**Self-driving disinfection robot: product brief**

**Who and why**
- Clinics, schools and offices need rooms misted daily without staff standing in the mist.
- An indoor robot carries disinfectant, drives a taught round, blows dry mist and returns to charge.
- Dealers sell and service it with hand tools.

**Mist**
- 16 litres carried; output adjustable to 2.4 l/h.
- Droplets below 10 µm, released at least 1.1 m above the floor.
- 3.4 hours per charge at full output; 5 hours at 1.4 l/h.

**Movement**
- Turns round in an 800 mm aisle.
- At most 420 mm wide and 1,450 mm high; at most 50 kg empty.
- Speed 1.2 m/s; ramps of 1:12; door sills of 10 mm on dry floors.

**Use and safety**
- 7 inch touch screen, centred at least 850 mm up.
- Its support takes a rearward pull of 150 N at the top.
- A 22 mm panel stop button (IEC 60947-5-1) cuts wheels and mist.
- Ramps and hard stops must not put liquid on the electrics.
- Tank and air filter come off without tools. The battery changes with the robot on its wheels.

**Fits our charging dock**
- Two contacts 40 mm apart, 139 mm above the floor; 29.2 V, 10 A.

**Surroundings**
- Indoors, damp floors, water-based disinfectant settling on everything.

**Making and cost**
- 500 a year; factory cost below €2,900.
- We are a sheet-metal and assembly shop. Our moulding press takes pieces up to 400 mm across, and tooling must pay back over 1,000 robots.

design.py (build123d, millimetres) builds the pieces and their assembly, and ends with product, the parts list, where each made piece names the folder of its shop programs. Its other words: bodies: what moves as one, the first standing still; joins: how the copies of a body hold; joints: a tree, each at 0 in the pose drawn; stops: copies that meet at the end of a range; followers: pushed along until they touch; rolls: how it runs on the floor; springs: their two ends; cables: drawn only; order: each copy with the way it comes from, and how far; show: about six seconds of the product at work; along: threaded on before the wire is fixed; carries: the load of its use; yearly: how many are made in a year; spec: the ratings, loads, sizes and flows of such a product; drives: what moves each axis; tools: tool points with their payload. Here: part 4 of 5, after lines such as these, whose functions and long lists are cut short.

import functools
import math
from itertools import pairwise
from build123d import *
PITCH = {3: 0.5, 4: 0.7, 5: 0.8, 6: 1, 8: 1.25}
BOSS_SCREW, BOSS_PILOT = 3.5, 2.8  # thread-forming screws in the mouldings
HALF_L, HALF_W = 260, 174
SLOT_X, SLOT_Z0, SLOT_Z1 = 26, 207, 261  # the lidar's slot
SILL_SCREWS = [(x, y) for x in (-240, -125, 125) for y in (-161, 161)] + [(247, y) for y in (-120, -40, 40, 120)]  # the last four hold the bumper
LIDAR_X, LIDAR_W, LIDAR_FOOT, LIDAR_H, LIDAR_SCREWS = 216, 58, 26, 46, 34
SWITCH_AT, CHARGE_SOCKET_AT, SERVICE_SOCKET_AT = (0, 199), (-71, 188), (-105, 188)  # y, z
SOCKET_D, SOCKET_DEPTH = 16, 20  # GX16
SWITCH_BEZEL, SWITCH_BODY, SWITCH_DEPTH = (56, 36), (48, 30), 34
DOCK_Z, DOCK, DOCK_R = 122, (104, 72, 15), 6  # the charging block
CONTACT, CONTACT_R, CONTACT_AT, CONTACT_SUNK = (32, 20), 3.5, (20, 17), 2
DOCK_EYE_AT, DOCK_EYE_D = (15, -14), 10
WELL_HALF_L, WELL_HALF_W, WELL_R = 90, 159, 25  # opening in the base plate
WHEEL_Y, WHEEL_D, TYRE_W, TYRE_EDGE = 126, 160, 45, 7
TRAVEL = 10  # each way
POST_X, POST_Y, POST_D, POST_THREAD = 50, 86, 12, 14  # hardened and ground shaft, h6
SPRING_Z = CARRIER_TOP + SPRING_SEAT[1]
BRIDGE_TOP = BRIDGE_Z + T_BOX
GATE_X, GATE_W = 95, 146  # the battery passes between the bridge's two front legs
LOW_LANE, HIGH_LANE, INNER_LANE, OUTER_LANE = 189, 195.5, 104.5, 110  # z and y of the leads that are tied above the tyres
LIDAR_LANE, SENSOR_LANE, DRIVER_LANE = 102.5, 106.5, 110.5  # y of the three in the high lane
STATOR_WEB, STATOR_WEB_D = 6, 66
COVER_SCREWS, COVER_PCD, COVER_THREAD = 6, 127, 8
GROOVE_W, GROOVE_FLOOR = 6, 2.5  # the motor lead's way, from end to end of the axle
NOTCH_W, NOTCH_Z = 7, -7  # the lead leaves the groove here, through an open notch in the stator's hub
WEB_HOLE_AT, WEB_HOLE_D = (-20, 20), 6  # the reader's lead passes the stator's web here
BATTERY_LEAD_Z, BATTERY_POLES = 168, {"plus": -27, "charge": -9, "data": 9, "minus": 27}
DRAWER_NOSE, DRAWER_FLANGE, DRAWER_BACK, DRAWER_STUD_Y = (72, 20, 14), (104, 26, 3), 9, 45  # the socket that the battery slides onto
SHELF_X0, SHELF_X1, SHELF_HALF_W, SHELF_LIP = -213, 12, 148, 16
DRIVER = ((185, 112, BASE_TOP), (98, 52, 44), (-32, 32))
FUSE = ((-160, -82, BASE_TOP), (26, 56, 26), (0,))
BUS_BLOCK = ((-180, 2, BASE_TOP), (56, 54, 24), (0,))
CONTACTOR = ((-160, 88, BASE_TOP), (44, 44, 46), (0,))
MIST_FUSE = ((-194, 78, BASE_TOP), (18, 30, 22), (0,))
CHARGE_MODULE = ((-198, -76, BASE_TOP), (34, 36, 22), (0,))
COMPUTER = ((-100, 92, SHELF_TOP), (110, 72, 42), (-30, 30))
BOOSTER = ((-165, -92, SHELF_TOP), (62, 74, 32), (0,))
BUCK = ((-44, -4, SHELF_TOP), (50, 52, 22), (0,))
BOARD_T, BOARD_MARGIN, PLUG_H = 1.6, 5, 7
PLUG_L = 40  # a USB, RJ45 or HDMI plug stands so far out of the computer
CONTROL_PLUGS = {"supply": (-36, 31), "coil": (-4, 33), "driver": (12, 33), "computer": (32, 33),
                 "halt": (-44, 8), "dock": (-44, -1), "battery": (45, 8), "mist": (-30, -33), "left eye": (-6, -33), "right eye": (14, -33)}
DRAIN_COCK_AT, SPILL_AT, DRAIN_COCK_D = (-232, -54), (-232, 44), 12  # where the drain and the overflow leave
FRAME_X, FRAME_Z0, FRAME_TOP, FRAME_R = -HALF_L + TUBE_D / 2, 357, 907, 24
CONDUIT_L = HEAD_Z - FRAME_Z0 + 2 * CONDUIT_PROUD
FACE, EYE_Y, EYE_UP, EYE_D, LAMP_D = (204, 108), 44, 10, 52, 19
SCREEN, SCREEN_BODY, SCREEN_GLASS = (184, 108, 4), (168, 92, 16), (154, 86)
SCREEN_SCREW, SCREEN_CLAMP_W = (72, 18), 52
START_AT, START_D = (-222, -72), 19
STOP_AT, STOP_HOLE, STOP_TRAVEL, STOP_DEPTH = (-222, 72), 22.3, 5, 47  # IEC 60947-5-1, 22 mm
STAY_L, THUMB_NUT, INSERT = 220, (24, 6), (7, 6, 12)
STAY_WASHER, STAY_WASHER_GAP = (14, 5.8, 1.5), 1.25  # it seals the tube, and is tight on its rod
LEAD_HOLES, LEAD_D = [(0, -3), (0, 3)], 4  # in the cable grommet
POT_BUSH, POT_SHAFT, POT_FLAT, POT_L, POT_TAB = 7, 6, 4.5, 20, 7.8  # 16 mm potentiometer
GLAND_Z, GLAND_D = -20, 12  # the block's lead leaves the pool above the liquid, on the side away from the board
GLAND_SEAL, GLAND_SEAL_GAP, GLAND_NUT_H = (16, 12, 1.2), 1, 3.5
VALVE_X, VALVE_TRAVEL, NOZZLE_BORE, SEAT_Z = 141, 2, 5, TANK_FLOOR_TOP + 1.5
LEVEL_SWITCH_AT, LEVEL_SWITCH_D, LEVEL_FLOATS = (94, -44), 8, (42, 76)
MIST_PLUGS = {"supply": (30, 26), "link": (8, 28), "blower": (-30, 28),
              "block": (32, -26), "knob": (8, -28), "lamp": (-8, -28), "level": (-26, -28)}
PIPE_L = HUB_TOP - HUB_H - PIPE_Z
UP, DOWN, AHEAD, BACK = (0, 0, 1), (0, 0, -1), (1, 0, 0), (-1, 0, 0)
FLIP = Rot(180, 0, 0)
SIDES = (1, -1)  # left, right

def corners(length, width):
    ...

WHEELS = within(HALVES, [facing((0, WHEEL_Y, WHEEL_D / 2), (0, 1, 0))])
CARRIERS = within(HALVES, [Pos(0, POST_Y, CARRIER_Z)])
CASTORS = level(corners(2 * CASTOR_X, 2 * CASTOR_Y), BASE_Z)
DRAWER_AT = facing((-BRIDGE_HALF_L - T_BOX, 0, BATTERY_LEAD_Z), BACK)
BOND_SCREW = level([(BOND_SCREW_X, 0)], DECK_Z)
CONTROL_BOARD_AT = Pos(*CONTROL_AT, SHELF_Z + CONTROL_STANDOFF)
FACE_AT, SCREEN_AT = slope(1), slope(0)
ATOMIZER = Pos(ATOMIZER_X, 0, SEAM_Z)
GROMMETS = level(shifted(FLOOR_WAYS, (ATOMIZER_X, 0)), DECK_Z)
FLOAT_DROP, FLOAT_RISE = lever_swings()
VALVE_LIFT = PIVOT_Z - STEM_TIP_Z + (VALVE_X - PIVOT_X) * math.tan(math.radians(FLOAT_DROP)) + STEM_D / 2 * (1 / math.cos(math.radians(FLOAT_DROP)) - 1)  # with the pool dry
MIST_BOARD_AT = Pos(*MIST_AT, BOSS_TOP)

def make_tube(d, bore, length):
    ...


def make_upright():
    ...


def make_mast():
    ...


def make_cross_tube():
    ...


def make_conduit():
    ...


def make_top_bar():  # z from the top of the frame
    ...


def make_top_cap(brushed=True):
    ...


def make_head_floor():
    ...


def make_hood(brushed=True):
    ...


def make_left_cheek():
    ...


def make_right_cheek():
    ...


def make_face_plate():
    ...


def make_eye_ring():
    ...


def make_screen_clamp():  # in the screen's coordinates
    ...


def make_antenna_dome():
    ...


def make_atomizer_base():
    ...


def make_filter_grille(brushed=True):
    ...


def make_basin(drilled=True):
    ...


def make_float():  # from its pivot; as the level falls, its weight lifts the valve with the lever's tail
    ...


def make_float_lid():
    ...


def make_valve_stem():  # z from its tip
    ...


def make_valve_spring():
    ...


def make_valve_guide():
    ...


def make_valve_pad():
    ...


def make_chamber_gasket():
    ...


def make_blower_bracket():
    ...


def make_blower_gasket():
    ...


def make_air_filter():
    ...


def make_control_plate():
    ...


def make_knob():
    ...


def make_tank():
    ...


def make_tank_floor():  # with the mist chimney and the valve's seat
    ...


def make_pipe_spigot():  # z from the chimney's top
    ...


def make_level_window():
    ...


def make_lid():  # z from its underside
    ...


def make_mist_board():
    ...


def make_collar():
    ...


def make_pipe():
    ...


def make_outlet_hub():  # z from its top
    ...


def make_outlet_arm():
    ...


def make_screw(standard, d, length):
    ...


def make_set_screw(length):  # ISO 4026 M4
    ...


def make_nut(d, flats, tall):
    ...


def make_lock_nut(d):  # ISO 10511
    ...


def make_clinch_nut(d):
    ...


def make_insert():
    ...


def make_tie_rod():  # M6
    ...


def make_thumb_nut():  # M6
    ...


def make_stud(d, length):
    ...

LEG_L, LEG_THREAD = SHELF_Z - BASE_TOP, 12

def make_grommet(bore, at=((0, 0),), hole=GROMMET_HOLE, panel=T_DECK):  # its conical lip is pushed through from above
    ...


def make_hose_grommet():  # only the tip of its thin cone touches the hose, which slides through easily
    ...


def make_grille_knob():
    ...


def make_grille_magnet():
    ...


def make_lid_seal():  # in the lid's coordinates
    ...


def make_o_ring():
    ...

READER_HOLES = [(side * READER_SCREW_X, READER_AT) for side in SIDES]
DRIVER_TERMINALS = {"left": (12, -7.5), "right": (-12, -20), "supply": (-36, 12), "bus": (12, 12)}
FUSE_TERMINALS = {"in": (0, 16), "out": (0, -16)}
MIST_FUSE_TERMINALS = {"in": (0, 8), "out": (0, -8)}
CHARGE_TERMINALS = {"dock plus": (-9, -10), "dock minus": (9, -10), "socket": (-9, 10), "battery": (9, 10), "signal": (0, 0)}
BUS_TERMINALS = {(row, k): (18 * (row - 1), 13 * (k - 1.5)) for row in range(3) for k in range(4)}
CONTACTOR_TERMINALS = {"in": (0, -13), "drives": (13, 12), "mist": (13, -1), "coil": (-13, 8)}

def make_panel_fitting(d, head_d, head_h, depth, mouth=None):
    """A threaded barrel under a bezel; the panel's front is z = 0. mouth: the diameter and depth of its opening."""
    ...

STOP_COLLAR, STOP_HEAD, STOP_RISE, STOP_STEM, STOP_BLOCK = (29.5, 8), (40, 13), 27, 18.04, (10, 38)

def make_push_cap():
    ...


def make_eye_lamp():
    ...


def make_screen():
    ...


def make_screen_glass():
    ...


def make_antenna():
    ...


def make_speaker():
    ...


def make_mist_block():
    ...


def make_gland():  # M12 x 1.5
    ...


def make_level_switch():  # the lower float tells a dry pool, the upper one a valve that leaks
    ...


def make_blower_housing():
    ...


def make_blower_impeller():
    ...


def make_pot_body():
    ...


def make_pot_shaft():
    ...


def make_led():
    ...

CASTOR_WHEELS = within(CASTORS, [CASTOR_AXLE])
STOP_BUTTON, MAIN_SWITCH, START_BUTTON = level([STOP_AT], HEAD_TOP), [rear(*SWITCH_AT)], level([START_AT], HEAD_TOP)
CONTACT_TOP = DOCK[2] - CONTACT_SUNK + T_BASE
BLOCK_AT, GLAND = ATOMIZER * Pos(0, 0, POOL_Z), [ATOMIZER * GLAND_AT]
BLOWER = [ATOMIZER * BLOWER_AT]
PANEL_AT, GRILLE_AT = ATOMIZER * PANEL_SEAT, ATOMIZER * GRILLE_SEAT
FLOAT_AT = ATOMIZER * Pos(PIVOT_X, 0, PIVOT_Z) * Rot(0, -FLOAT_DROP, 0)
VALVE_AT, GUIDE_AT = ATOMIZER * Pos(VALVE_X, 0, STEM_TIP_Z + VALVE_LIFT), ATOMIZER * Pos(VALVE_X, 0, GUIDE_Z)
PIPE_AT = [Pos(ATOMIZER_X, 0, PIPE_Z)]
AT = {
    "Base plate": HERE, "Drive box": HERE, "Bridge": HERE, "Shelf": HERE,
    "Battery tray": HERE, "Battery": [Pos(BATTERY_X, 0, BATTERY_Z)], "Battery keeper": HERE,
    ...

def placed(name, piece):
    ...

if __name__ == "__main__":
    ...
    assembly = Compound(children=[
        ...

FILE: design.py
        *placed("Grommet", make_hose_grommet()),  # Grommet
        *placed("Cable grommet", make_grommet(LEAD_D, LEAD_HOLES)),  # Cable grommet
        *placed("Upright", make_upright()),  # Upright
        *placed("Mast", make_mast()),  # Mast
        *placed("Cross tube", make_cross_tube()),  # Cross tube
        *placed("Top bar", make_top_bar()),  # Top bar
        *placed("Top cap", make_top_cap()),  # Top cap
        *placed("Conduit", make_conduit()),  # Conduit
        *placed("Head nut", make_clinch_nut(5)),  # Head nut
        *placed("Head floor", make_head_floor()),  # Head floor
        *placed("Head screw", make_screw("ISO7380", 5, 8)),  # Head screw
        *placed("Hood", make_hood()),  # Hood
        *placed("Left cheek", make_left_cheek()),  # Left cheek
        *placed("Right cheek", make_right_cheek()),  # Right cheek
        *placed("Hood nut", make_clinch_nut(4)),  # Hood nut
        *placed("Hood screw", make_screw("ISO7380", 4, 8)),  # Hood screw
        *placed("Face plate", make_face_plate()),  # Face plate
        *placed("Eye ring", make_eye_ring()),  # Eye ring
        *placed("Eye lamp", make_eye_lamp()),  # Eye lamp
        *placed("Lamp nut", make_nut(LAMP_D, 22, 3)),  # Lamp nut
        *placed("Screen", make_screen()),  # Screen
        *placed("Screen glass", make_screen_glass()),  # Screen glass
        *placed("Screen clamp", make_screen_clamp()),  # Screen clamp
        *placed("Screen screw", make_screw("ISO7380", 3, 6)),  # Screen screw
        *placed("Antenna dome", make_antenna_dome()),  # Antenna dome
        *placed("Antenna", make_antenna()),  # Antenna
        *placed("Dome screw", make_screw("ISO7380", 3, 8)),  # Dome screw
        *placed("Start button", make_panel_fitting(START_D, 22, 3, 26, (14.6, 8))),  # Start button
        *placed("Start button cap", make_push_cap()),  # Start button cap
        *placed("Start button nut", make_nut(START_D, 22, 3)),  # Start button nut
        *placed("Speaker", make_speaker()),  # Speaker
        *placed("Speaker stud", make_stud(3, 8)),  # Speaker stud
        *placed("Speaker nut", make_lock_nut(3)),  # Speaker nut
        *placed("Atomizer base", make_atomizer_base()),  # Atomizer base
        *placed("Foot screw", make_screw("ISO7380", 5, 8)),  # Foot screw
        *placed("Air filter", make_air_filter()),  # Air filter
        *placed("Filter grille", make_filter_grille()),  # Filter grille
        *placed("Grille knob", make_grille_knob()),  # Grille knob
        *placed("Grille magnet", make_grille_magnet()),  # Grille magnet
        *placed("Tank insert", make_insert()),  # Tank insert
        *placed("Control plate", make_control_plate()),  # Control plate
        *placed("Potentiometer", make_pot_body()),  # Potentiometer
        *placed("Potentiometer shaft", make_pot_shaft()),  # Potentiometer shaft
        *placed("Potentiometer nut", make_nut(POT_BUSH, 10, 2.5)),  # Potentiometer nut
        *placed("Mist lamp", make_led()),  # Mist lamp
        *placed("Knob", make_knob()),  # Knob
        *placed("Knob screw", make_set_screw(16)),  # Knob screw
        *placed("Mist board", make_mist_board()),  # Mist board
        *placed("Mist board screw", make_screw("TAPPING", BOSS_SCREW, 13)),  # Mist board screw
        *placed("Blower bracket", make_blower_bracket()),  # Blower bracket
        *placed("Bracket screw", make_screw("TAPPING", BOSS_SCREW, 13)),  # Bracket screw
        *placed("Blower housing", make_blower_housing()),  # Blower housing
        *placed("Blower impeller", make_blower_impeller()),  # Blower impeller
        *placed("Blower screw", make_screw("ISO4762", 4, 40)),  # Blower screw
        *placed("Blower nut", make_clinch_nut(4)),  # Blower nut
        *placed("Blower gasket", make_blower_gasket()),  # Blower gasket
        *placed("Basin", make_basin()),  # Basin
        *placed("Basin screw", make_screw("TAPPING", BOSS_SCREW, 13)),  # Basin screw
        *placed("Mist block", make_mist_block()),  # Mist block
        *placed("Mist block screw", make_screw("TAPPING", BOSS_SCREW, 9.5)),  # Mist block screw
        *placed("Gland", make_gland()),  # Gland
        *placed("Gland seal", make_tube(*GLAND_SEAL)),  # Gland seal
        *placed("Gland nut", make_nut(GLAND_D, 17, GLAND_NUT_H)),  # Gland nut
        *placed("Level switch", make_level_switch()),  # Level switch
        *placed("Level switch nut", make_nut(LEVEL_SWITCH_D, 13, 4)),  # Level switch nut
        *placed("Float", make_float()),  # Float
        *placed("Float lid", make_float_lid()),  # Float lid
        *placed("Valve stem", make_valve_stem()),  # Valve stem
        *placed("Valve pad", make_valve_pad()),  # Valve pad
        *placed("Valve spring", make_valve_spring()),  # Valve spring
        *placed("Valve guide", make_valve_guide()),  # Valve guide
        *placed("Guide screw", make_screw("TAPPING", BOSS_SCREW, 9.5)),  # Guide screw
        *placed("Tank", make_tank()),  # Tank
        *placed("Tank floor", make_tank_floor()),  # Tank floor
        *placed("Chamber gasket", make_chamber_gasket()),  # Chamber gasket
        *placed("Tank washer", make_tube(*STAY_WASHER)),  # Tank washer
        *placed("Tank rod", make_tie_rod()),  # Tank rod
        *placed("Tank nut", make_thumb_nut()),  # Tank nut
        *placed("Level window", make_level_window()),  # Level window
        *placed("Lid", make_lid()),  # Lid
        *placed("Lid seal", make_lid_seal()),  # Lid seal
        *placed("Pipe spigot", make_pipe_spigot()),  # Pipe spigot
        *placed("Pipe seal", make_o_ring()),  # Pipe seal
        *placed("Collar", make_collar()),  # Collar
        *placed("Pipe", make_pipe()),  # Pipe
        *placed("Outlet hub", make_outlet_hub()),  # Outlet hub
        *placed("Outlet arm", make_outlet_arm()),  # Outlet arm
    ])


# ================================================================ the product
S235, DC01, AL6061, AL5052 = "mild steel S235", "steel DC01", "aluminium 6061-T6", "aluminium 5052-H32"
WHITE, BLACK, BLACK_ANODISED = "white paint", "black paint", "black anodised aluminium"
A2 = {"material": "stainless steel A2", "finish": "stainless steel"}  # screws that show, or lie in the damp of the atomizer
A4 = {"material": "stainless steel A4", "finish": "stainless steel"}  # screws that the liquid wets
CASTOR = "swivel castor, top plate 60 x 60, 65 x 24 rubber, 50 kg"
STOP = "low-profile emergency stop button 22 mm, 40 mm head 27 high, twist release, 2 NC, IP65"
SWITCH = "rocker switch 56 x 36, snap-in, 40 A 32 V DC"
START = "black anodised push button 19 mm, latching, 1 NO + 1 NC, tall cap, 3 A"
HUB_MOTOR = "frameless outrunner motor 120 x 20, 27 slots, 30 magnets, 3 Hall sensors in the slots, 24 V, 4 N m at 180 rpm, 200 W peak"
PANEL_PC = "7 inch touch screen panel 12 V 8 W, with speaker, lamp and button ports"
POT = "rotary potentiometer 16 mm, 10k linear, D shaft 20, M7"
FAN = "radial blower fan 97 x 33, brushless motor 12 V 8 W"
MIST_MAKER = "submersible ultrasonic mist maker 48 V 190 W, 2.4 l/h, six 20 mm 1.7 MHz discs with self-oscillating stages, potted and liquid-cooled"


def made(material, finish):
    return {"material": material, "finish": finish}


def stock(name, **more):
    return {"bought": name, **more}


def unit(name, material, finish, grams, **more):
    return {"bought": name, "material": material, "finish": finish, "grams": grams, **more}


def threaded(d, pitch, z0, z1, male=True):
    return {"male": male, "d": d, "pitch": pitch, "from": [0, 0, z0], "to": [0, 0, z1]}


def tapped(d, start, end):
    return {"male": False, "d": d, "pitch": PITCH[d], "from": list(start), "to": list(end)}


def nut(d, pitch, tall, material, grams):
    return unit(f"panel nut M{d}x{pitch}", material, "nickel" if material == "brass" else "grey plastic", grams, threads=[threaded(d, pitch, 0, tall, False)])


PIECES = {
    "Base plate": made(S235, BLACK),
    "Drive box": made(S235, BLACK),
    "Battery tray": made(S235, BLACK),
    "Bridge": made(S235, "zinc steel"),
    "Bridge stud": stock("STUD M6x15"),
    "Bridge nut": stock("ISO7040 M6"),
    "Cable tie": unit("cable tie 3.6 x 140", "PA6", "black plastic", 0.5, flexible=True),
    "Battery": unit("slide-in lithium-ion NMC battery pack 25.2 V 50 Ah, 7 cells in series, with protection board (BMS), thermistor, own charge port and coulomb counter on isolated RS485", "PVC", "blue plastic", 8000),
    "Battery pad": made("foam", "black foam"),
    "Battery socket": unit("drawer connector with a floating insert: 2 x 50 A, 2 x 15 A and 3 signal contacts", "PA6", "black plastic", 55),
    "Battery socket stud": stock("STUD M4x12"),
    "Battery socket nut": stock("ISO10511 M4"),
    "Battery keeper": made(DC01, "zinc steel"),
    "Keeper screw": stock("ISO7380 M5x10"),
    "Keeper nut": stock("CLINCH M5"),
    "Castor plate": unit(CASTOR, "zinc steel", "blackened steel", 115),
    "Castor fork": unit(CASTOR, "zinc steel", "blackened steel", 160),
    "Castor hub": unit(CASTOR, "PA6", "grey plastic", 45),
    "Castor tread": unit(CASTOR, "rubber", "black rubber", 35),
    "Castor stud": stock("STUD M6x15"),
    "Castor nut": stock("ISO7040 M6"),
    "Post": made("hardened shaft steel", "steel"),
    "Post foot screw": stock("ISO7380 M6x12"),
    "Post top screw": stock("ISO7380 M6x12"),
    "Rebound buffer": made("rubber NR", "black rubber"),
    "Spring": made("spring steel", "zinc steel"),
    "Spring seat": made("acetal (POM)", "black plastic"),
    "Post circlip": unit("shaft circlip DIN 471 12 x 1, groove 11.5 x 1.1", "spring steel", "blackened spring steel", 0.5, flexible=True),
    "Carrier": made(AL6061, "aluminium"),
    "Bush": unit("linear ball bush KH1228, 12 x 19 x 28, sealed and greased", "bearing steel 100Cr6", "steel", 18.5),
    "Axle clamp": made("structural steel S355", "zinc steel"),
    "Clamp screw": stock("ISO7380 M6x20"),
    "Axle": made("steel C45", "blackened steel"),
    "Stator key": unit("parallel key DIN6885 A 5 x 5 x 10, steel C45", "steel C45", "steel", 1.7),
    "Motor stator": unit(HUB_MOTOR, "electrical steel and copper", "copper", 950, threads=[tapped(3, (x, y, STATOR_WEB / 2), (x, y, -STATOR_WEB / 2)) for x, y in READER_HOLES]),
    "Motor rotor": unit(HUB_MOTOR, "steel and neodymium", "nickel", 345),
    "Rim": made(AL6061, BLACK_ANODISED),
    "Tyre": made("rubber NR", "black rubber"),
    "Hub cover": made(AL6061, BLACK_ANODISED),
    "Cover screw": stock("ISO10642 M3x10"),
    "Bearing inner ring": stock("BEARING 6003"),
    "Bearing outer ring": stock("BEARING 6003"),
    "Axle circlip": unit("shaft circlip DIN 471 17 x 1, groove 16.2 x 1.1", "spring steel", "blackened spring steel", 0.8, flexible=True),
    "Encoder ring": unit("magnetic encoder ring 56 x 44, 1024 lines", "bonded ferrite", "black ferrite", 22),
    "Encoder reader": unit("magnetic encoder read head 5 V, incremental, A B outputs", "FR4", "green plastic", 4),
    "Reader screw": stock("ISO4762 M3x6"),
    "Servo driver": unit("dual hub servo driver 24 V, 2 x 15 A, 30 A peak, RS485, with a dynamic brake that acts when its supply is cut", "aluminium", "black paint", 350),
    "Driver stud": stock("STUD M4x12"),
    "Driver nut": stock("ISO10511 M4"),
    "Fuse holder": unit("MIDI fuse 30 A 32 V in its holder", "PA6", "black plastic", 50),
    "Bus block": unit("terminal block, 12 ways, plus and minus bars 60 A, with fused branches", "PA6", "grey plastic", 140),
    "Contactor": unit("two-pole DC contactor 50 A, coil 24 V 4 W", "PA6", "black plastic", 200),
    "Mist fuse": unit("blade fuse 15 A 32 V in its holder", "PA6", "black plastic", 18),
    "Charge module": unit("dual ideal-diode module 36 V 15 A: two inputs that block reverse current, one fused output, isolated input-present signal", "aluminium", "black paint", 45),
    "Base unit screw": stock("ISO7380 M4x8"),
    "Base unit nut": stock("CLINCH M4"),
    "Drain cock": unit("bulkhead drain cock M12x1, barb for a 7 mm hose", "PP", "white plastic", 6, threads=[threaded(DRAIN_COCK_D, 1, 0, 10)]),
    "Overflow outlet": unit("bulkhead fitting M12x1, barb for a 7 mm hose", "PP", "white plastic", 3, threads=[threaded(DRAIN_COCK_D, 1, 0, 10)]),
    "Outlet nut": nut(DRAIN_COCK_D, 1, 4, "PA6", 1),
    "Drain hose": unit("silicone hose 10 x 7, 790 long", "silicone", "white rubber", 36, flexible=True),
    "Overflow hose": unit("silicone hose 10 x 7, 800 long", "silicone", "white rubber", 37, flexible=True),
    "Hose clip": unit("spring band hose clip 10 mm", "stainless spring steel 301", "stainless steel", 1.3, flexible=True),
    "Hose tail": unit("barbed tail for a 7 mm hose, 10 mm spigot for solvent cement", "ABS", "white plastic", 1.1),
    "Hose holder": unit("self-adhesive open clip for 10 mm", "PA6", "white plastic", 1.1, flexible=True),
    "Pillar": stock("STANDOFF M5x22"),
    "Leg stud": stock("STUD M5x12"),
    "Shelf leg": unit("hexagon standoff M5 x 120, female-female, 8 across flats", "aluminium", "aluminium", 17, threads=[tapped(5, (0, 0, 0), (0, 0, LEG_THREAD)), tapped(5, (0, 0, LEG_L), (0, 0, LEG_L - LEG_THREAD))]),
    "Shelf": made(AL5052, "aluminium"),
    "Shelf screw": stock("ISO7380 M5x10"),
    "Shelf grommet": unit("open rubber grommet for a 76 mm hole, bore 70, 2.5 mm panel", "rubber EPDM", "black rubber", 7, flexible=True),
    "Computer": unit("fanless navigation computer 12 V 15 W, USB, Ethernet, HDMI, Wi-Fi", "aluminium", "black paint", 520),
    "Boost converter": unit("DC-DC boost converter 24 V to 48 V, 5 A", "aluminium", "aluminium", 300),
    "Buck converter": unit("DC-DC buck converter 24 V to 12 V, 5 A", "aluminium", "aluminium", 110),
    "Shelf unit screw": stock("ISO7380 M4x8"),
    "Shelf unit nut": stock("CLINCH M4"),
    "Control board": made("FR4", "green"),
    "Board standoff": stock("STANDOFF M3x10"),
    "Board screw": stock("ISO7380 M3x6"),
    "Left side": made(DC01, WHITE),
    "Right side": made(DC01, WHITE),
    "Bumper": made(DC01, WHITE),
    "Slot floor": made(DC01, WHITE),
    "Nose": made(DC01, WHITE),
    "Nose nut": stock("CLINCH M4"),
    "Front rail": made(S235, WHITE),
    "Bumper magnet": unit("self-adhesive magnet strip 10 x 1.5, 280 long", "bonded ferrite", "black ferrite", 15),
    "Sill nut": stock("CLINCH M4"),
    "Jamb nut": stock("CLINCH M4"),
    "Shell screw": stock("ISO7380 M4x8"),
    "Lidar": unit("2D lidar scanner 12 V 3 W, 20 m", "PC", "black plastic", 170, threads=[tapped(3, (x, y, 0), (x, y, 8)) for x, y in corners(LIDAR_SCREWS, LIDAR_SCREWS)]),
    "Lidar screw": stock("ISO7380 M3x6"),
    "Sensor window": made("acrylic", "black plastic"),
    "Sensor standoff": stock("STANDOFF M3x10"),
    "Range sensor": unit("infrared depth sensor module, 87 x 58 degrees, USB 5 V 2 W", "PC", "black plastic", 25),
    "Sensor screw": stock("ISO7380 M3x8"),
    "Rear panel": made(DC01, WHITE),
    "Rear screw": stock("ISO7380 M4x8", **A2),
    "Stop button body": unit(STOP, "PA6", "black plastic", 14, threads=[threaded(22, 1.5, -0.5, -13)]),
    "Stop button head": unit(STOP, "PA6", "red plastic", 14),
    "Stop button contacts": unit(STOP, "PA6", "grey plastic", 28),
    "Stop button nut": nut(22, 1.5, 6, "PA6", 4),
    "Main switch": unit(SWITCH, "PA6", "black plastic", 50),
    "Main switch rocker": unit(SWITCH, "PA6", "black plastic", 6),
    "Charge socket": unit("GX16 charging socket, 4 pins paired, 10 A", "zinc alloy", "nickel", 12, threads=[threaded(SOCKET_D, 1, 0, -12)]),
    "Service socket": unit("USB panel socket, 16 mm barrel", "zinc alloy", "nickel", 12, threads=[threaded(SOCKET_D, 1, 0, -12)]),
    "Socket nut": nut(SOCKET_D, 1, 3, "brass", 2),
    "Charging block": made("PVC", "white plastic"),
    "Block screw": stock("ISO7380 M4x10"),
    "Charging contact": made("brass C260", "nickel"),
    "Contact stud": stock("STUD M4x25"),
    "Contact nut": stock("ISO4032 M4"),
    "Lug nut": stock("ISO4032 M4"),
    "Dock receiver": unit("infrared receiver 38 kHz 3.3 V in a 10 mm sleeve", "PC", "black plastic", 2),
    "Deck": made(DC01, WHITE),
    "Brace": made(S235, WHITE),
    "Doubler": made(DC01, WHITE),
    "Deck seal": unit("neutral-cure silicone sealant, 8 ml", "silicone", "white rubber", 8),
    "Deck nut": stock("CLINCH M4"),
    "Foot nut": stock("CLINCH M5"),
    "Side screw": stock("ISO7380 M4x8", **A2),
    "Nose screw": stock("ISO7380 M4x8", **A2),
    "Bonding screw": stock("ISO7380 M4x8", **A2),
    "Bonding nut": stock("ISO4032 M4"),
    "Grommet": unit("push-in rubber membrane grommet for a 20 mm hole, cone for 10 mm, 2 mm panel", "rubber EPDM", "black rubber", 1.8, flexible=True),
    "Cable grommet": unit("split rubber grommet for a 20 mm hole and two 4 mm leads, 2 mm panel", "rubber EPDM", "black rubber", 2.8, flexible=True),
    "Upright": made(S235, WHITE),
    "Mast": made(S235, WHITE),
    "Cross tube": made(S235, WHITE),
    "Top bar": made(DC01, WHITE),
    "Top cap": made(DC01, WHITE),
    "Conduit": made("PVC", "grey plastic"),
    "Head nut": stock("CLINCH M5"),
    "Head floor": made(DC01, WHITE),
    "Head screw": stock("ISO7380 M5x8"),
    "Hood": made(DC01, WHITE),
    "Left cheek": made(DC01, WHITE),
    "Right cheek": made(DC01, WHITE),
    "Hood nut": stock("CLINCH M4"),
    "Hood screw": stock("ISO7380 M4x8"),
    "Face plate": made("acrylic", "#74b4d6 plastic"),
    "Eye ring": made("acrylic", "black plastic"),
    "Eye lamp": unit("panel indicator lamp 19 mm, LED, 12 V DC, white dome", "PC", "white plastic", 12, threads=[threaded(LAMP_D, 1, 0, -20)]),
    "Lamp nut": nut(LAMP_D, 1, 3, "brass", 3.5),
    "Screen": unit(PANEL_PC, "ABS", "black plastic", 300, threads=[tapped(3, (x, y, -SCREEN_BODY[2]), (x, y, 7 - SCREEN_BODY[2])) for x, y in corners(2 * SCREEN_SCREW[0], 2 * SCREEN_SCREW[1])]),
    "Screen glass": unit(PANEL_PC, "glass", "#1d5fd6 plastic", 33),
    "Screen clamp": made(DC01, "zinc steel"),
    "Screen screw": stock("ISO7380 M3x6"),
    "Antenna dome": made("ABS", "white plastic"),
    "Antenna": unit("Wi-Fi puck antenna 36 x 30, self-adhesive", "ABS", "black plastic", 25),
    "Dome screw": stock("ISO7380 M3x8"),
    "Start button": unit(START, "aluminium", "black paint", 16, threads=[threaded(START_D, 1, 0, -16)]),

    "Start button cap": unit(START, "aluminium", "black paint", 3),
    "Start button nut": nut(START_D, 1, 3, "brass", 3.5),
    "Speaker": unit("voice loudspeaker, square flat frame 40, 8 ohm, 2 W", "zinc steel", "zinc steel", 35),
    "Speaker stud": stock("STUD M3x8"),
    "Speaker nut": stock("ISO10511 M3"),
    "Atomizer base": made("ABS", "white plastic"),
    "Foot screw": stock("ISO7380 M5x8", **A2),
    "Air filter": made("foam", "dark grey foam"),
    "Filter grille": made(DC01, WHITE),
    "Grille knob": unit("push-in rubber pull knob 11 x 7 for a 5 mm hole", "rubber EPDM", "black rubber", 0.7, flexible=True),
    "Grille magnet": unit("neodymium disc magnet 10 x 1, epoxy coated", "neodymium", "black paint", 0.6),
    "Tank insert": stock("INSERT M6x12"),
    "Control plate": made("acrylic", "black plastic"),
    "Potentiometer": unit(POT, "zinc steel", "zinc steel", 6.5, threads=[threaded(POT_BUSH, 0.75, 1, 7)]),
    "Potentiometer shaft": unit(POT, "aluminium", "aluminium", 1.6),
    "Potentiometer nut": nut(POT_BUSH, 0.75, 2.5, "brass", 0.8),
    "Mist lamp": stock("LED 5", finish="white plastic"),
    "Knob": made(AL6061, "aluminium"),
    "Knob screw": stock("ISO4026 M4x16"),
    "Mist board": made("FR4", "green"),
    "Mist board screw": stock("TAPPING 3.5x13", **A2),
    "Blower bracket": made(DC01, "zinc steel"),
    "Bracket screw": stock("TAPPING 3.5x13", **A2),
    "Blower housing": unit(FAN, "PBT-GF30", "black plastic", 120),
    "Blower impeller": unit(FAN, "PBT-GF30", "black plastic", 55),
    "Blower screw": stock("ISO4762 M4x40", **A2),
    "Blower nut": stock("CLINCH M4"),
    "Blower gasket": made("foam", "black foam"),
    "Basin": made("ABS", "light grey plastic"),
    "Basin screw": stock("TAPPING 3.5x13", **A2),
    "Mist block": unit(MIST_MAKER, "stainless steel 316", "stainless steel", 750),
    "Mist block screw": stock("TAPPING 3.5x9.5", **A4),
    "Gland": stock("GLAND M12"),
    "Gland seal": unit("sealing washer 16 x 12 x 1.2", "rubber EPDM", "black rubber", 0.12),
    "Gland nut": nut(GLAND_D, 1.5, GLAND_NUT_H, "PP", 0.5),
    "Level switch": unit("two-point reed level switch M8, 100 V 0.5 A, with its seal", "PP", "white plastic", 10, threads=[threaded(LEVEL_SWITCH_D, PITCH[8], 0, -12)]),
    "Level switch nut": nut(LEVEL_SWITCH_D, PITCH[8], 4, "PP", 0.5),
    "Float": made("ABS", "white plastic"),
    "Float lid": made("ABS", "white plastic"),
    "Valve stem": made("stainless steel 316", "stainless steel"),
    "Valve pad": made("rubber EPDM", "black rubber"),
    "Valve spring": made("stainless steel 304", "stainless steel"),
    "Valve guide": made("PVC", "grey plastic"),
    "Guide screw": stock("TAPPING 3.5x9.5", **A4),
    "Tank": made("ABS", "white plastic"),
    "Tank floor": made("ABS", "white plastic"),
    "Chamber gasket": made("foam", "black foam"),
    "Tank washer": unit("sealing washer 14 x 5.8 x 1.5", "rubber EPDM", "black rubber", 0.22),
    "Tank rod": stock("ROD M6x220", **A4),
    "Tank nut": unit("low knurled thumb nut M6, 24 x 6", "stainless steel A4", "stainless steel", 17, threads=[tapped(6, (0, 0, 0), (0, 0, THUMB_NUT[1]))]),
    "Level window": made("acrylic", "#24262b plastic"),
    "Lid": made("ABS", "#2b2d31 plastic"),
    "Lid seal": unit("self-adhesive soft EPDM foam tape 3 x 6, 1010 long", "foam", "black foam", 2.4, flexible=True),
    "Pipe spigot": made("ABS", "white plastic"),
    "Pipe seal": stock("ORING 67x2", material="rubber EPDM"),
    "Collar": made("PVC", "white plastic"),
    "Pipe": made("PVC", "white plastic"),
    "Outlet hub": made("PVC", "white plastic"),
    "Outlet arm": made("PVC", "white plastic"),
}
for piece_name, entry in PIECES.items():
    if "bought" not in entry:
        entry["folder"] = piece_name.lower().replace(" ", "_")


def copies(*names):
    return [f"{name}-{k + 1}" for name in names for k in range(len(AT[name]))]


def share(k, count, *names):
    """The copies that belong to the k-th of count like assemblies."""
    return [copy for name in names for copy in copies(name)[k * len(AT[name]) // count:(k + 1) * len(AT[name]) // count]]


def place_of(copy):
    name, _, number = copy.rpartition("-")
    return AT[name][int(number) - 1]


def point(place, *offset):
    return [round(v, 3) for v in (place * Pos(*offset)).position]


def direction(place, length=1):
    return [round(v * length, 5) for v in Plane(place).z_dir]


def joined(many, hosts, how):
    """Each copy with its host, or all with the one host."""
    return [[copy, hosts[k * len(hosts) // len(many)], how] for k, copy in enumerate(many)]


def put(what, way=None, travel=None):
    what = [what] if isinstance(what, str) else what
    return {"put": what, "from": list(way), "travel": travel} if way else {"put": what}


def along_axis(many, travel, way=1):
    """Steps for copies that come in along their own z."""
    steps = {}
    for copy in many:
        steps.setdefault(tuple(direction(place_of(copy), way)), []).append(copy)
    return [put(group, axis, travel) for axis, group in steps.items()]


def group(name, *steps):
    return {"group": name, "steps": list(steps)}


HANDS = ("left", "right")
CORNER_NAMES = ("front left", "front right", "rear left", "rear right")
SIDE_PANELS, CHEEKS, HOSES = ["Left side-1", "Right side-1"], ["Left cheek-1", "Right cheek-1"], ["Drain hose-1", "Overflow hose-1"]
SILL_HOSTS = ["Bumper-1" if abs(y) < WELL_HALF_W else SIDE_PANELS[y < 0] for _, y in SILL_SCREWS]
CARRIED = ("Carrier", "Bush", "Axle clamp", "Clamp screw", "Axle", "Stator key", "Motor stator", "Encoder reader", "Reader screw", "Bearing inner ring", "Axle circlip")
TURNING = ("Rim", "Tyre", "Motor rotor", "Hub cover", "Cover screw", "Bearing outer ring", "Encoder ring")
LOWER_SEATS, UPPER_SEATS = share(0, 2, "Spring seat"), share(1, 2, "Spring seat")
PAD_HOSTS = ["Bridge-1", "Bridge-1", "Battery keeper-1"]


def drive_steps(k):
    """One hub motor is built on its axle and clamped in its carrier."""
    def mine(*names):
        return share(k, 2, *names)
    hand, out, inward = HANDS[k], (0, SIDES[k], 0), (0, -SIDES[k], 0)
    (outer, inner), screws = mine("Hub cover"), mine("Cover screw")
    bearings = [list(pair) for pair in zip(mine("Bearing outer ring"), mine("Bearing inner ring"))]
    return [
        group(f"{hand} inner cover", put(inner), put(bearings[1], out, 20)),
        group(f"{hand} outer cover", put(outer), put(bearings[0], inward, 20), put(mine("Encoder ring"), inward, 20)),
        group(f"{hand} stator", put(mine("Motor stator")), put(mine("Encoder reader"), out, 20), put(mine("Reader screw"), out, 25)),
        group(f"{hand} rim", put(mine("Rim")), put(mine("Motor rotor"), out, 45), put(mine("Tyre"), out, 50)),
        group(f"{hand} carrier", put(mine("Carrier")), *along_axis(mine("Bush"), 35)),
        group(f"{hand} drive", put(mine("Axle")), put(f"@{hand} inner cover", out, 60), put(mine("Stator key"), DOWN, 80), put(f"@{hand} stator", out, 45),
              put(mine("Axle circlip"), out, 20), put(f"@{hand} rim", out, 60), put(screws[COVER_SCREWS:], inward, 45),
              put(f"@{hand} outer cover", out, 20), put(screws[:COVER_SCREWS], out, 20), put(f"@{hand} carrier", UP, 100),
              put(mine("Axle clamp"), DOWN, 80), put(mine("Clamp screw"), DOWN, 90)),
    ]


def with_nuts(host, *nuts):
    return group(host, put(host), *along_axis([copy for many in nuts for copy in many], 8))


def on_sill(name, *hosts):
    return [copy for copy, host in zip(copies(name), SILL_HOSTS) if host in hosts]


def in_hood(copy, clear, aside=0):
    """A part goes up into the hood, and then along its axis onto its seat."""
    return {"put": [copy], "path": [direction(place_of(copy), clear), *([[0, aside, 0]] if aside else []), [0, 0, -130]]}


ORDER = [
    *drive_steps(0), *drive_steps(1),
    group("bridge", put("Bridge-1"), put(copies("Pillar"), DOWN, 30), put(copies("Battery socket stud"), AHEAD, 15), put("Battery socket-1", BACK, 20),
          put(copies("Battery socket nut"), BACK, 15), put(copies("Battery pad")[:2], DOWN, 15)),
    group("keeper", put("Battery keeper-1"), put(copies("Keeper nut"), UP, 45), put("Battery pad-3", BACK, 15)),
    group("shelf", put("Shelf-1"), put(copies("Board standoff", "Shelf unit nut"), DOWN, 15), put(copies("Computer", "Boost converter", "Buck converter", "Control board"), UP, 50),
          put(copies("Shelf unit screw", "Board screw", "Shelf grommet"), UP, 60)),
    *[with_nuts(side, on_sill("Sill nut", side), share(k, 2, "Jamb nut")) for k, side in enumerate(SIDE_PANELS)], with_nuts("Nose-1", copies("Nose nut")),
    group("bumper", put("Bumper-1"), put(on_sill("Sill nut", "Bumper-1"), UP, 8), put(copies("Sensor standoff"), AHEAD, 15),
          put("Range sensor-1", BACK, 30), put(copies("Sensor screw"), BACK, 30), put("Sensor window-1", AHEAD, 10)),
    group("shell", put("@Left side-1"), put("Slot floor-1", (0, -1, 0), 60), put("@Nose-1", (0, -1, 0), 60), put("@Right side-1", (0, -1, 0), 60), put("Front rail-1", DOWN, 20),
          put("Bumper magnet-1", AHEAD, 10), *along_axis(copies("Hose holder"), 20), put("Lidar-1", AHEAD, 90), put(copies("Lidar screw"), DOWN, 120)),
    *[group(f"contact {k + 1}", put(f"Charging contact-{k + 1}"), put(f"Contact stud-{k + 1}", BACK, 30)) for k in range(2)],
    group("charging block", put("Charging block-1"), put("@contact 1", BACK, 30), put("@contact 2", BACK, 30), put(copies("Contact nut"), AHEAD, 15),
          put(copies("Lug nut"), AHEAD, 15), put(copies("Dock receiver"), BACK, 20)),
    group("rear panel", put("Rear panel-1"), put("@charging block", BACK, 20), put(copies("Block screw"), AHEAD, 15),
          put(copies("Main switch", "Main switch rocker"), BACK, 70), put(copies("Charge socket", "Service socket"), BACK, 60), put(copies("Socket nut"), AHEAD, 55)),
    group("top cap", put("Top cap-1"), put(copies("Head nut"), DOWN, 45)),
    group("deck", put("Deck-1"), *along_axis(copies("Deck nut", "Foot nut"), 8),
          *[{"put": [doubler], "path": [[0, -3 * side, 0], [0, 0, -60]]} for doubler, side in zip(copies("Doubler"), SIDES)], put("Cross tube-1", BACK, 10), put(copies("Upright"), BACK, 40), put("Mast-1", UP, 20),
          put(copies("Brace"), UP, 20), put("Top bar-1", UP, 20), put("@top cap", UP, 45), put(copies("Grommet", "Cable grommet", "Bonding screw"), UP, 15), put("Bonding nut-1", DOWN, 45)),
    *[with_nuts(cheek, share(k, 2, "Hood nut")) for k, cheek in enumerate(CHEEKS)],
    group("hood", put("Hood-1"), put("@Left cheek-1", (0, 1, 0), 30), put("@Right cheek-1", (0, -1, 0), 30),
          put("Antenna-1", UP, 10), put("Antenna dome-1", UP, 40), put(copies("Dome screw"), DOWN, 120),
          put(copies("Start button", "Start button cap"), UP, 80), in_hood("Start button nut-1", 35, 20),
          put(copies("Stop button body", "Stop button head"), UP, 40), in_hood("Stop button nut-1", 25, -20), in_hood("Stop button contacts-1", -15, -20),
          *along_axis(["Face plate-1"], 10), *along_axis(copies("Eye ring"), 10), *along_axis(copies("Eye lamp"), 35), *[in_hood(copy, 20) for copy in copies("Lamp nut")],
          put(copies("Screen", "Screen glass"), direction(SCREEN_AT), 30), in_hood("Screen clamp-1", -20, 30), in_hood("Screen clamp-2", -20, -30),
          *[in_hood(copy, 12) for copy in copies("Screen screw")]),
    group("head floor", put("Head floor-1"), put(copies("Speaker stud"), DOWN, 12), put("Speaker-1", UP, 12), put(copies("Speaker nut"), UP, 25)),
    group("control plate", put("Control plate-1"), put(copies("Potentiometer", "Potentiometer shaft"), direction(PANEL_AT, -1), 25), put("Mist lamp-1", direction(PANEL_AT, -1), 25),
          *along_axis(["Potentiometer nut-1"], 25), *along_axis(["Knob-1"], 25), *along_axis(["Knob screw-1"], 50)),
    group("blower", put("Blower bracket-1"), put(copies("Blower nut"), AHEAD, 30), put(copies("Blower housing", "Blower impeller"), BACK, 10), put(copies("Blower screw"), BACK, 45)),
    group("atomizer base", put("Atomizer base-1"), put(copies("Tank insert"), UP, 25), *along_axis(copies("Grille magnet"), 10), put("Mist board-1", UP, 130), put("@blower", UP, 130),
          put(copies("Mist board screw", "Bracket screw"), UP, 140), put("@control plate", direction(PANEL_AT), 20)),
    group("grille", put("Filter grille-1"), *along_axis(["Grille knob-1"], 15), *along_axis(["Air filter-1"], 15, -1)),
    group("basin", put("Basin-1"), put("Mist block-1", UP, 150), put(copies("Mist block screw"), UP, 150),
          *along_axis(["Gland seal-1"], 110), *along_axis(["Gland-1"], 110), {"put": ["Gland nut-1"], "path": [direction(GLAND[0], -10), [0, 0, 80]]},
          put("Level switch-1", UP, 165), put("Level switch nut-1", DOWN, 25), put(copies("Blower gasket", "Hose tail"), DOWN, 125)),
    group("float", put("Float-1"), *along_axis(["Float lid-1"], 15)),
    group("poppet", put("Valve stem-1"), put("Valve pad-1", DOWN, 20)),
    group("tank floor", put("Tank floor-1"), put("@poppet", UP, 240), put("Valve spring-1", UP, 240), put("Valve guide-1", UP, 240), put(copies("Guide screw"), UP, 240),
          put("Chamber gasket-1", DOWN, 20)),
    group("tank", put("Tank-1"), {"put": ["Level window-1"], "path": [[-10, 0, 0], [0, 0, -170]]}, put("@tank floor", DOWN, 255), put("Pipe spigot-1", UP, 20), put("Pipe seal-1", UP, 20)),
    # locked on its rod, the knurled nut makes a thumb screw, which stays in its tube when the tank is lifted
    *[group(tie, put(tie), put(seal, UP, 20), put(head, UP, 20)) for tie, seal, head in zip(copies("Tank rod"), copies("Tank washer"), copies("Tank nut"))],
    group("lid", put("Lid-1"), put("Lid seal-1", DOWN, 15)),
    *[group(hose, put(hose), {"put": share(k, 2, "Hose clip"), "along": hose}) for k, hose in enumerate(HOSES)],
    group("outlets", put("Outlet hub-1"), *along_axis(copies("Outlet arm"), 20)),
    group("pipe", put("Pipe-1"), put("Collar-1", UP, PIPE_L + 10), put("@outlets", UP, 20)),
    put("Base plate-1"), put("Drive box-1", DOWN, 10), put("Battery tray-1", UP, 10), put(copies("Castor stud"), UP, 20),
    put(copies("Bridge stud", "Leg stud", "Driver stud", "Base unit nut"), DOWN, 80),
    *[put(share(k, 4, "Castor plate", "Castor fork", "Castor hub", "Castor tread"), DOWN, 80) for k in range(4)], put(copies("Castor nut"), DOWN, 90),
    put(copies("Post"), UP, 100), put(copies("Post foot screw"), DOWN, 45), put(copies("Rebound buffer"), UP, 180), put("@left drive", UP, 200), put("@right drive", UP, 200),
    put(LOWER_SEATS, UP, 100), put(copies("Spring"), UP, 100), put(UPPER_SEATS, UP, 60), put(copies("Post circlip"), UP, 20),  # each seat is pushed down on its spring with 52 N
    put("@bridge", UP, 110), put(copies("Post top screw"), UP, 125), put(copies("Bridge nut"), UP, 125),  # the posts place the bridge before its nuts are tightened
    put(copies("Servo driver", "Fuse holder", "Bus block", "Contactor", "Mist fuse", "Charge module"), UP, 125), put(copies("Base unit screw", "Driver nut"), UP, 125),
    {"put": copies("Cable tie"), "in_place": "tied"},
    put(copies("Drain cock", "Overflow outlet"), DOWN, 125), put(copies("Outlet nut"), UP, 125),
    put(copies("Shelf leg"), UP, 125), put("@shelf", UP, 10), put(copies("Shelf screw"), UP, 60),
    put("@shell", UP, 180), put(on_sill("Shell screw", *SIDE_PANELS), DOWN, 110),
    put("@deck", UP, 100), *along_axis(copies("Side screw", "Nose screw"), 15),
    {"put": ["Deck seal-1"], "in_place": "poured"},  # along the dam it is laid before the deck goes down
    put("Conduit-1", UP, CONDUIT_L + 5), put("@head floor", UP, 15), put(copies("Head screw"), UP, 30), put("@hood", UP, 30), put(copies("Hood screw"), DOWN, 20),
    {"put": ["@atomizer base"], "path": [[0, 0, 10], [480, 0, 0]]}, {"put": copies("Foot screw"), "path": [[0, 0, 160], [450, 0, 0]]},
    {"put": ["@basin"], "path": [[0, 0, 140], [480, 0, 0]]},
    *[{"put": [f"@{hose}"], "in_place": "threaded"} for hose in HOSES],  # they are clipped to the basin first, and fed through the deck as it goes down
    put(copies("Basin screw"), UP, 560), put("@float", UP, 600),
    {"put": ["@tank"], "path": [[0, 0, 50], [480, 0, 0]]}, *[put(f"@{tie}", UP, 560) for tie in copies("Tank rod")],
    {"put": ["@lid"], "path": [[0, 0, 85], [480, 0, 0]]}, put("@pipe", UP, 340),
    put("@rear panel", BACK, 55), put(copies("Rear screw"), BACK, 45),
    {"put": ["@grille"], "path": [[-7.5, 0, 0], [0, 0, 15], [0, -280, 0]]},  # it comes out sideways, between atomizer and frame
    put("Battery-1", AHEAD, 380), put("@keeper", AHEAD, 60), put(copies("Keeper screw"), DOWN, 20),  # the lidar is plugged in first, through the open front
    put("@bumper", AHEAD, 40), put(on_sill("Shell screw", "Bumper-1"), DOWN, 20),
]

JOINS = [
    # MIG stitch welds on the frame; TIG seams, dressed flush, on the white shells. Those along the nose and the deck's rear edge are unbroken and tight.
    # Clinch nuts, studs and standoffs lock into the sheet by ribs and a groove, and are drawn as plain pressed shanks
    # Every screw in metal is set with medium threadlocker, which is not listed as a join
    ["Drive box-1", "Base plate-1", "weld"], ["Battery tray-1", "Base plate-1", "weld"],
    *[[side, other, "weld"] for side in SIDE_PANELS for other in ("Slot floor-1", "Nose-1")], ["Front rail-1", "Slot floor-1", "weld"], ["Nose-1", "Slot floor-1", "weld"],
    ["Cross tube-1", "Deck-1", "weld"], *[[upright, other, "weld"] for upright in copies("Upright") for other in ("Deck-1", "Cross tube-1", "Top bar-1")],
    *joined(copies("Brace"), copies("Upright"), "weld"), *joined(copies("Brace"), ["Deck-1"], "weld"),
    *joined(copies("Doubler"), copies("Upright"), "weld"), *joined(copies("Doubler"), ["Deck-1"], "weld"),
    ["Mast-1", "Cross tube-1", "weld"], ["Mast-1", "Top bar-1", "weld"], ["Top cap-1", "Top bar-1", "weld"], *joined(CHEEKS, ["Hood-1"], "weld"),
    *joined(copies("Castor stud", "Bridge stud", "Leg stud", "Driver stud", "Base unit nut"), ["Base plate-1"], "press"), *joined(copies("Keeper nut"), ["Battery keeper-1"], "press"),
    *joined(copies("Pillar", "Battery socket stud"), ["Bridge-1"], "press"), *joined(copies("Cable tie"), ["Bridge-1"], "tie"), *joined(copies("Speaker stud"), ["Head floor-1"], "press"),
    *joined(copies("Sill nut"), SILL_HOSTS, "press"), *joined(copies("Jamb nut"), SIDE_PANELS, "press"), *joined(copies("Nose nut"), ["Nose-1"], "press"),
    *joined(copies("Deck nut", "Foot nut"), ["Deck-1"], "press"), *joined(copies("Head nut"), ["Top cap-1"], "press"), *joined(copies("Hood nut"), CHEEKS, "press"),
    *joined(copies("Blower nut"), ["Blower bracket-1"], "press"), *joined(copies("Board standoff", "Shelf unit nut"), ["Shelf-1"], "press"),
    *joined(copies("Sensor standoff"), ["Bumper-1"], "press"),
    *joined(copies("Contact stud"), copies("Charging contact"), "press"), *joined(copies("Dock receiver"), ["Charging block-1"], "glue"),
    *joined(copies("Bush"), copies("Carrier"), "press"), *joined(copies("Bearing outer ring"), copies("Hub cover"), "press"),
    *joined(copies("Motor rotor"), copies("Rim"), "glue"), *joined(copies("Tyre"), copies("Rim"), "glue"), *joined(copies("Encoder ring"), copies("Hub cover")[::2], "glue"),
    *joined(copies("Rebound buffer"), copies("Post"), "press"), ["Screen glass-1", "Screen-1", "glue"],
    *joined(copies("Castor tread"), copies("Castor hub"), "glue"),  # the castor's maker vulcanises it on
    *joined(copies("Battery pad"), PAD_HOSTS, "glue"), ["Sensor window-1", "Bumper-1", "glue"],
    ["Bumper magnet-1", "Front rail-1", "glue"], ["Bumper-1", "Bumper magnet-1", "magnet"],
    *[["Deck seal-1", other, "glue"] for other in ("Deck-1", "Nose-1", *SIDE_PANELS)], ["Shelf grommet-1", "Shelf-1", "snap"],
    ["Main switch-1", "Rear panel-1", "snap"], ["Stop button contacts-1", "Stop button body-1", "snap"], *joined(copies("Grommet", "Cable grommet"), ["Deck-1"], "snap"),
    *joined(copies("Tank insert"), ["Atomizer base-1"], "press"), *joined(copies("Tank washer"), copies("Tank rod"), "press"),
    ["Grille knob-1", "Filter grille-1", "snap"], *joined(copies("Grille magnet"), ["Atomizer base-1"], "glue"), *[["Filter grille-1", magnet, "magnet"] for magnet in copies("Grille magnet")],
    ["Conduit-1", "Top cap-1", "glue"], ["Face plate-1", "Hood-1", "glue"], ["Antenna-1", "Hood-1", "glue"],
    ["Air filter-1", "Filter grille-1", "glue"],  # it clings to self-adhesive hook tape and pulls off for washing
    ["Control plate-1", "Atomizer base-1", "glue"], ["Mist lamp-1", "Control plate-1", "glue"], ["Blower gasket-1", "Basin-1", "glue"],
    ["Float lid-1", "Float-1", "glue"], ["Valve pad-1", "Valve stem-1", "glue"], ["Chamber gasket-1", "Tank floor-1", "glue"], ["Lid seal-1", "Lid-1", "glue"],
    ["Tank floor-1", "Tank-1", "glue"], ["Level window-1", "Tank-1", "glue"], ["Pipe spigot-1", "Tank floor-1", "glue"],
    *joined(copies("Hose tail"), ["Basin-1"], "glue"), *joined(HOSES, copies("Hose tail"), "press"), *joined(HOSES, copies("Drain cock", "Overflow outlet"), "press"),
    *joined(copies("Hose clip"), HOSES, "clamp"), *joined(copies("Hose holder"), SIDE_PANELS[::-1], "glue"),
    ["Lid-1", "Tank-1", "rests"],  # pipe and lid pull off for filling; with its two thumb screws undone the tank lifts off, shuts by its own valve, and is poured out
    ["Pipe seal-1", "Pipe spigot-1", "press"],  # it lies stretched in its groove, with silicone grease
    ["Collar-1", "Pipe-1", "glue"], ["Outlet hub-1", "Pipe-1", "glue"], *joined(copies("Outlet arm"), ["Outlet hub-1"], "glue"),
]


def joint(name, kind, on, moves, place, **more):
    return {"name": name, "type": kind, "on": on, "moves": moves, "at": point(place), "axis": direction(place), **more}


JOINTS = [
    *[joint(f"{hand} suspension", "slide", "chassis", f"{hand} carrier", CARRIERS[k], range=[-TRAVEL, TRAVEL]) for k, hand in enumerate(HANDS)],
    *[joint(f"{hand} wheel", "hinge", f"{hand} carrier", f"{hand} wheel", WHEELS[k], axis=[0, 1, 0]) for k, hand in enumerate(HANDS)],
    *[joint(f"{name} swivel", "hinge", "chassis", f"{name} fork", CASTORS[k]) for k, name in enumerate(CORNER_NAMES)],
    *[joint(f"{name} castor", "hinge", f"{name} fork", f"{name} castor", CASTOR_WHEELS[k], axis=[0, 1, 0]) for k, name in enumerate(CORNER_NAMES)],
    joint("mist knob", "hinge", "chassis", "knob", PANEL_AT, range=[-150, 150]),
    joint("blower", "hinge", "chassis", "impeller", BLOWER[0]),
    joint("float valve", "hinge", "chassis", "float", FLOAT_AT, axis=[0, 1, 0], range=[0, FLOAT_DROP + FLOAT_RISE], holds_by="load"),
    joint("tank valve", "slide", "chassis", "poppet", VALVE_AT, range=[-VALVE_LIFT, VALVE_TRAVEL - VALVE_LIFT]),
    joint("pipe swivel", "hinge", "chassis", "pipe", PIPE_AT[0], lifts_off=True, holds_by=["Pipe seal-1", "Pipe-1"]),
    joint("stop button", "slide", "chassis", "stop head", STOP_BUTTON[0] * FLIP, range=[0, STOP_TRAVEL]),  # it latches, and is twisted to let go
    joint("start button", "slide", "chassis", "start cap", START_BUTTON[0] * FLIP, range=[0, 2.5]),
    joint("main switch", "hinge", "chassis", "rocker", MAIN_SWITCH[0] * Pos(0, 0, -1) * Rot(-90, 0, 0), range=[0, 12]),
]

# ---------------------------------------------------------------- harness
def waypoints(d, corners_, body="chassis"):
    """A run with straight legs, whose corners are bent round a little over three diameters."""
    spots = [Vector(corner) for corner in corners_]
    ways = [(b - a).normalized() for a, b in pairwise(spots)]
    run = [(spots[0], ways[0])]
    for corner, (before, after) in zip(spots[1:], pairwise(ways)):
        setback = 3.3 * d * math.tan(math.radians(before.get_angle(after)) / 2)
        run += [(corner - before * setback, before), (corner + after * setback, after)]
    return [[body, [round(v, 1) for v in spot], [round(v, 3) for v in way]] for spot, way in [*run, (spots[-1], ways[-1])]]


def lead(d, colour, *corners_):
    return {"d": d, "finish": f"{colour} rubber", "through": waypoints(d, corners_)}


def link(d, colour, start, end):
    """A short lead in one sweep, out along the z of one place and in against the z of the other."""
    return {"d": d, "finish": f"{colour} rubber", "through": [["chassis", point(start), direction(start)], ["chassis", point(end), direction(end, -1)]]}


def rising(spot, z):
    """From a terminal straight to a height."""
    return [spot, (spot[0], spot[1], z)]


def falling(z, spot):
    return rising(spot, z)[::-1]


def terminal(unit_, spot):
    (x, y, z), size, _ = unit_
    return x + spot[0], y + spot[1], z + size[2]


def bus(row, k):
    return terminal(BUS_BLOCK, BUS_TERMINALS[row, k])


def socket(unit_, end, k, out=0):
    """The k-th socket at the front (1) or rear (-1) end of a finned case, or a point so far out from it."""
    (x, y, z), (length, width, tall), _ = unit_
    return x + end * (length / 2 - 1.5 + out), y + (k - 1.5) * width / 4, z + tall / 2 - 3


def control_plug(name):
    return point(CONTROL_BOARD_AT, *CONTROL_PLUGS[name], BOARD_T + PLUG_H)


def mist_plug(name):
    return point(ATOMIZER * MIST_BOARD_AT, *MIST_PLUGS[name], BOARD_T + PLUG_H)


def in_atomizer(*spots):
    return [point(ATOMIZER, *spot) for spot in spots]


def through_deck(k):
    """Up through one hole of the cable grommet."""
    return [point(GROMMETS[0], *LEAD_HOLES[k], z) for z in (-55, 55 + 8 * k)]


def plugged(end, k, lead_d):
    """Out of a socket of the computer, past its plug, to where the lead may turn."""
    return [socket(COMPUTER, end, k), socket(COMPUTER, end, k, PLUG_L + 3.5 * lead_d)]


def battery_socket(pole, out=0):
    return point(DRAWER_AT, -BATTERY_POLES[pole], 0, DRAWER_BACK + out)


def charge(name):
    return terminal(CHARGE_MODULE, CHARGE_TERMINALS[name])


def behind_panel(at, depth):
    return -HALF_L + depth, *at


def screen_port(x, y):
    return SCREEN_AT * Pos(x, y, -SCREEN_BODY[2]) * FLIP


def stop_contact(way, out=0):
    """Where a lead ends in the stop button's front (1) or rear (-1) contact, or a point so far out from it."""
    pitch, length = STOP_BLOCK
    return point(STOP_BUTTON[0], way * pitch / 2, 6 - length / 2 - out, 8 - STOP_DEPTH)


GROOVE_MOUTH = (GROOVE_FLOOR + 2.7, NOTCH_Z)  # y and z in the motor, where its wires are gathered into one lead


def motor_leads(k):
    """From the windings and the encoder into the axle's groove, up through the carrier, in a loose bow to the bridge, and along its edge to the driver."""
    side, carrier, riser, (groove, mouth) = SIDES[k], f"{HANDS[k]} carrier", POST_Y - 7, GROOVE_MOUTH
    windings = [(1.2, STATOR_WEB_D / 2, mouth), (1.2, groove, mouth)]
    encoder = [(-6, WEB_HOLE_AT[1], 10), (*WEB_HOLE_AT, 10), (*WEB_HOLE_AT, mouth), (-1.5, WEB_HOLE_AT[1], mouth), (-1.5, groove, mouth)]
    inside = [(d, waypoints(d, [point(WHEELS[k], *spot) for spot in run], carrier)) for d, run in ((3, windings), (2, encoder))]
    sprung = waypoints(5, [point(WHEELS[k], 0, groove, mouth), *rising((0, side * riser, WHEEL_D / 2 + groove), SPRING_Z)], carrier)
    end, over = terminal(DRIVER, DRIVER_TERMINALS[HANDS[k]]), BRIDGE_TOP + 3
    crossing = [(45, -INNER_LANE, LOW_LANE), (GATE_X - 7, -120, over), (GATE_X - 7, end[1], over), *falling(over, end)]  # on the bridge, clear of the battery's way
    fixed = waypoints(5, [(-14, side * POST_Y, LOW_LANE), (2, side * POST_Y, LOW_LANE), (21, side * INNER_LANE, LOW_LANE), *(crossing if k else falling(LOW_LANE, end))])
    return [{"d": d, "finish": "black rubber", "through": run} for d, run in (*inside, (5, sprung + fixed))]


DROP_X = (SHELF_X1 + SLOT_X) / 2 - 0.5  # between the shelf and the lidar's slot
SWITCH_LUGS = [behind_panel((side * BUS_TERMINALS[0, 2][1] + BUS_BLOCK[0][1], SWITCH_AT[1]), SWITCH_DEPTH) for side in SIDES]
STUD_ENDS = [behind_panel((side * CONTACT_AT[0], DOCK_Z + CONTACT_AT[1]), 25 - CONTACT_TOP) for side in SIDES]
EYE_BACKS = [behind_panel((side * DOCK_EYE_AT[0], DOCK_Z + DOCK_EYE_AT[1]), 0) for side in SIDES]

# Rails
#   24 V, 30 A: battery (25.2 V, 50 Ah, BMS), its socket, 30 A fuse, main switch, bus block; single cores of 6 mm2, red and black
#   24 V switched, 30 A: bus block, two-pole contactor, servo driver (4 A a motor, 12 A peak) and mist fuse; flat twin leads of 6 mm2
#   24 V switched, 15 A: mist fuse, boost converter (9 A); a flat twin lead of 2.5 mm2
#   48 V, 5 A: boost converter, mist board, mist block (4 A); the board makes 12 V, 0.7 A for the blower, reads level switch, knob and the block's current,
#     and reports them over its four-core link, so that the computer breaks off the round and warns if the pool is dry or too full, or no mist is made
#   12 V, 5 A: buck converter, computer, and from its ports the lidar, the range sensor and the screen with lamps, start button and speaker
#   5 V and 3.3 V, 0.5 A: made on the control board for its controller and the dock receivers; the driver feeds the encoders and the Hall sensors
#   29.2 V, 10 A: dock contacts or charging socket, an ideal diode each in the charge module, the battery's own charge port. This rail does not touch
#     the bus block, and the diodes leave contacts and socket dead until a charger feeds them
# The charge module tells the control board that a charger is there. The battery's BMS counts the charge that goes in and out, and reports state of charge,
# current and temperature on the RS485 bus: the robot goes home at 25%, and docks again if no current flows.
# The stop button's two NC contacts, with that of the latching button between them, lie in series with the contactor's coil: either cuts wheels and mist,
# the driver then shorts the motors to brake them, and the computer stays on. Nothing holds the wheels at rest without power: it is parked on level floors.
# The driver commutates by the stator's Hall sensors, so the encoder ring needs no clocking; it ramps at 0.5 m/s2,
# stops when the robot is held back, and at rest holds each wheel with no more than 2 N m, which is 50 N at the tyres.
# Each hub motor's cable holds its three phases (0.75 mm2) and the Hall and encoder wires. Before it gets its plugs it is laid in the axle's open
# groove, pushed under the inner bearing, and drawn on as the stator slides home; the groove is then filled with silicone at both bearings.
# A flat in-line plug above the carrier, reached from the front with the battery out, frees the wheel.
# The leads of rear panel, bumper and basin hang in loops: the panel comes 120 mm off, the bumper 200, and the basin 200 up, before they are unplugged.
# The hoses give the basin as much, once they are taken from their holders through the rear opening.
# The four battery cores, the two to the dock contacts and the bonding wire end in ring lugs or blade terminals. The other leads have two cores
# or more and keyed plugs; those that run up the conduit get theirs after they are pulled. Plugs and lugs are not drawn
# On each board the plugs differ in series or pin count wherever a swap would do harm.
# Only the ties above the tyres are drawn; the other runs are tied every 150 mm
CABLES = [
    lead(6, "red", battery_socket("plus"), battery_socket("plus", 13), *falling(BATTERY_LEAD_Z, terminal(FUSE, FUSE_TERMINALS["in"]))),
    lead(6, "red", *rising(terminal(FUSE, FUSE_TERMINALS["out"]), 158), (-160, -155, 158), (-160, -155, SWITCH_AT[1]), (-204, -110, SWITCH_AT[1]),
         Vector(SWITCH_LUGS[1]) + (22, -8, 0), Vector(SWITCH_LUGS[1]) + (0, -8, 0)),
    lead(6, "red", SWITCH_LUGS[0], Vector(SWITCH_LUGS[0]) + (22, 0, 0), (-204, 115, SWITCH_AT[1]), (-204, 115, 158), *falling(158, bus(0, 2))),
    lead(6, "black", battery_socket("minus"), *falling(BATTERY_LEAD_Z, bus(2, 3))),
    lead(5.5, "grey", *rising(bus(1, 3), 176), *falling(176, terminal(CONTACTOR, CONTACTOR_TERMINALS["in"]))),
    lead(5.5, "grey", *rising(terminal(CONTACTOR, CONTACTOR_TERMINALS["drives"]), LOW_LANE), (-118, OUTER_LANE, LOW_LANE), (90, OUTER_LANE, LOW_LANE),
         *falling(LOW_LANE, terminal(DRIVER, DRIVER_TERMINALS["supply"]))),
    *motor_leads(0), *motor_leads(1),
    lead(5.5, "grey", *rising(terminal(CONTACTOR, CONTACTOR_TERMINALS["mist"]), 165), *falling(165, terminal(MIST_FUSE, MIST_FUSE_TERMINALS["in"]))),
    lead(5, "grey", *rising(terminal(MIST_FUSE, MIST_FUSE_TERMINALS["out"]), LOW_LANE), *rising((-133, 15, LOW_LANE), socket(BOOSTER, 1, 3)[2]),
         socket(BOOSTER, 1, 3, 24), socket(BOOSTER, 1, 3)),
    lead(LEAD_D, "grey", socket(BOOSTER, 1, 1), *rising(socket(BOOSTER, 1, 1, 24), 310), *through_deck(0), *falling(440, mist_plug("supply"))),
    lead(4, "grey", *rising(bus(1, 2), 250), (-120, 2, 250), socket(BUCK, -1, 2, 25), socket(BUCK, -1, 2)),
    lead(3, "grey", *plugged(1, 0, 3), socket(BUCK, 1, 3, 25), socket(BUCK, 1, 3)),
    lead(3, "grey", *rising(bus(1, 0), 262), *falling(262, control_plug("supply"))),
    # charging
    lead(4, "grey", battery_socket("charge"), battery_socket("charge", 18), *falling(BATTERY_LEAD_Z, charge("battery"))),
    lead(4, "grey", *rising(charge("socket"), 152), (-207, -120, 152), (-218, -120, CHARGE_SOCKET_AT[1]), behind_panel(CHARGE_SOCKET_AT, SOCKET_DEPTH + 22), behind_panel(CHARGE_SOCKET_AT, SOCKET_DEPTH)),
    *[lead(3, colour, stud, (x0, *stud[1:]), (x0, y, stud[2]), (x1, y, stud[2]), *falling(stud[2], charge(f"dock {pole}")))
      for colour, stud, pole, (x0, x1, y) in zip(("red", "black"), STUD_ENDS, ("plus", "minus"), ((-222, -198, -114), (-241, -189, -122)))],
    lead(2.5, "green", *rising(bus(2, 0), 355), *falling(355, point(BOND_SCREW[0], 0, 0, -8))),
    # the control board's leads
    lead(2.5, "black", *rising(control_plug("halt"), 300), *rising((FRAME_X + 3.7, 1.5, 300), 935), stop_contact(-1, 32), stop_contact(-1)),
    lead(3, "black", *rising(control_plug("coil"), 270), (-165, 31, 270), (-165, 31, 200), *falling(200, terminal(CONTACTOR, CONTACTOR_TERMINALS["coil"]))),
    lead(3, "black", *rising(control_plug("driver"), 254), (DROP_X, -40, 254), (DROP_X, 136, 254), (DROP_X, DRIVER_LANE, HIGH_LANE), (120, DRIVER_LANE, HIGH_LANE),
         *falling(HIGH_LANE, terminal(DRIVER, DRIVER_TERMINALS["bus"]))),
    lead(3, "black", battery_socket("data"), *rising((-150, 11, BATTERY_LEAD_Z), 282), *falling(282, control_plug("battery"))),
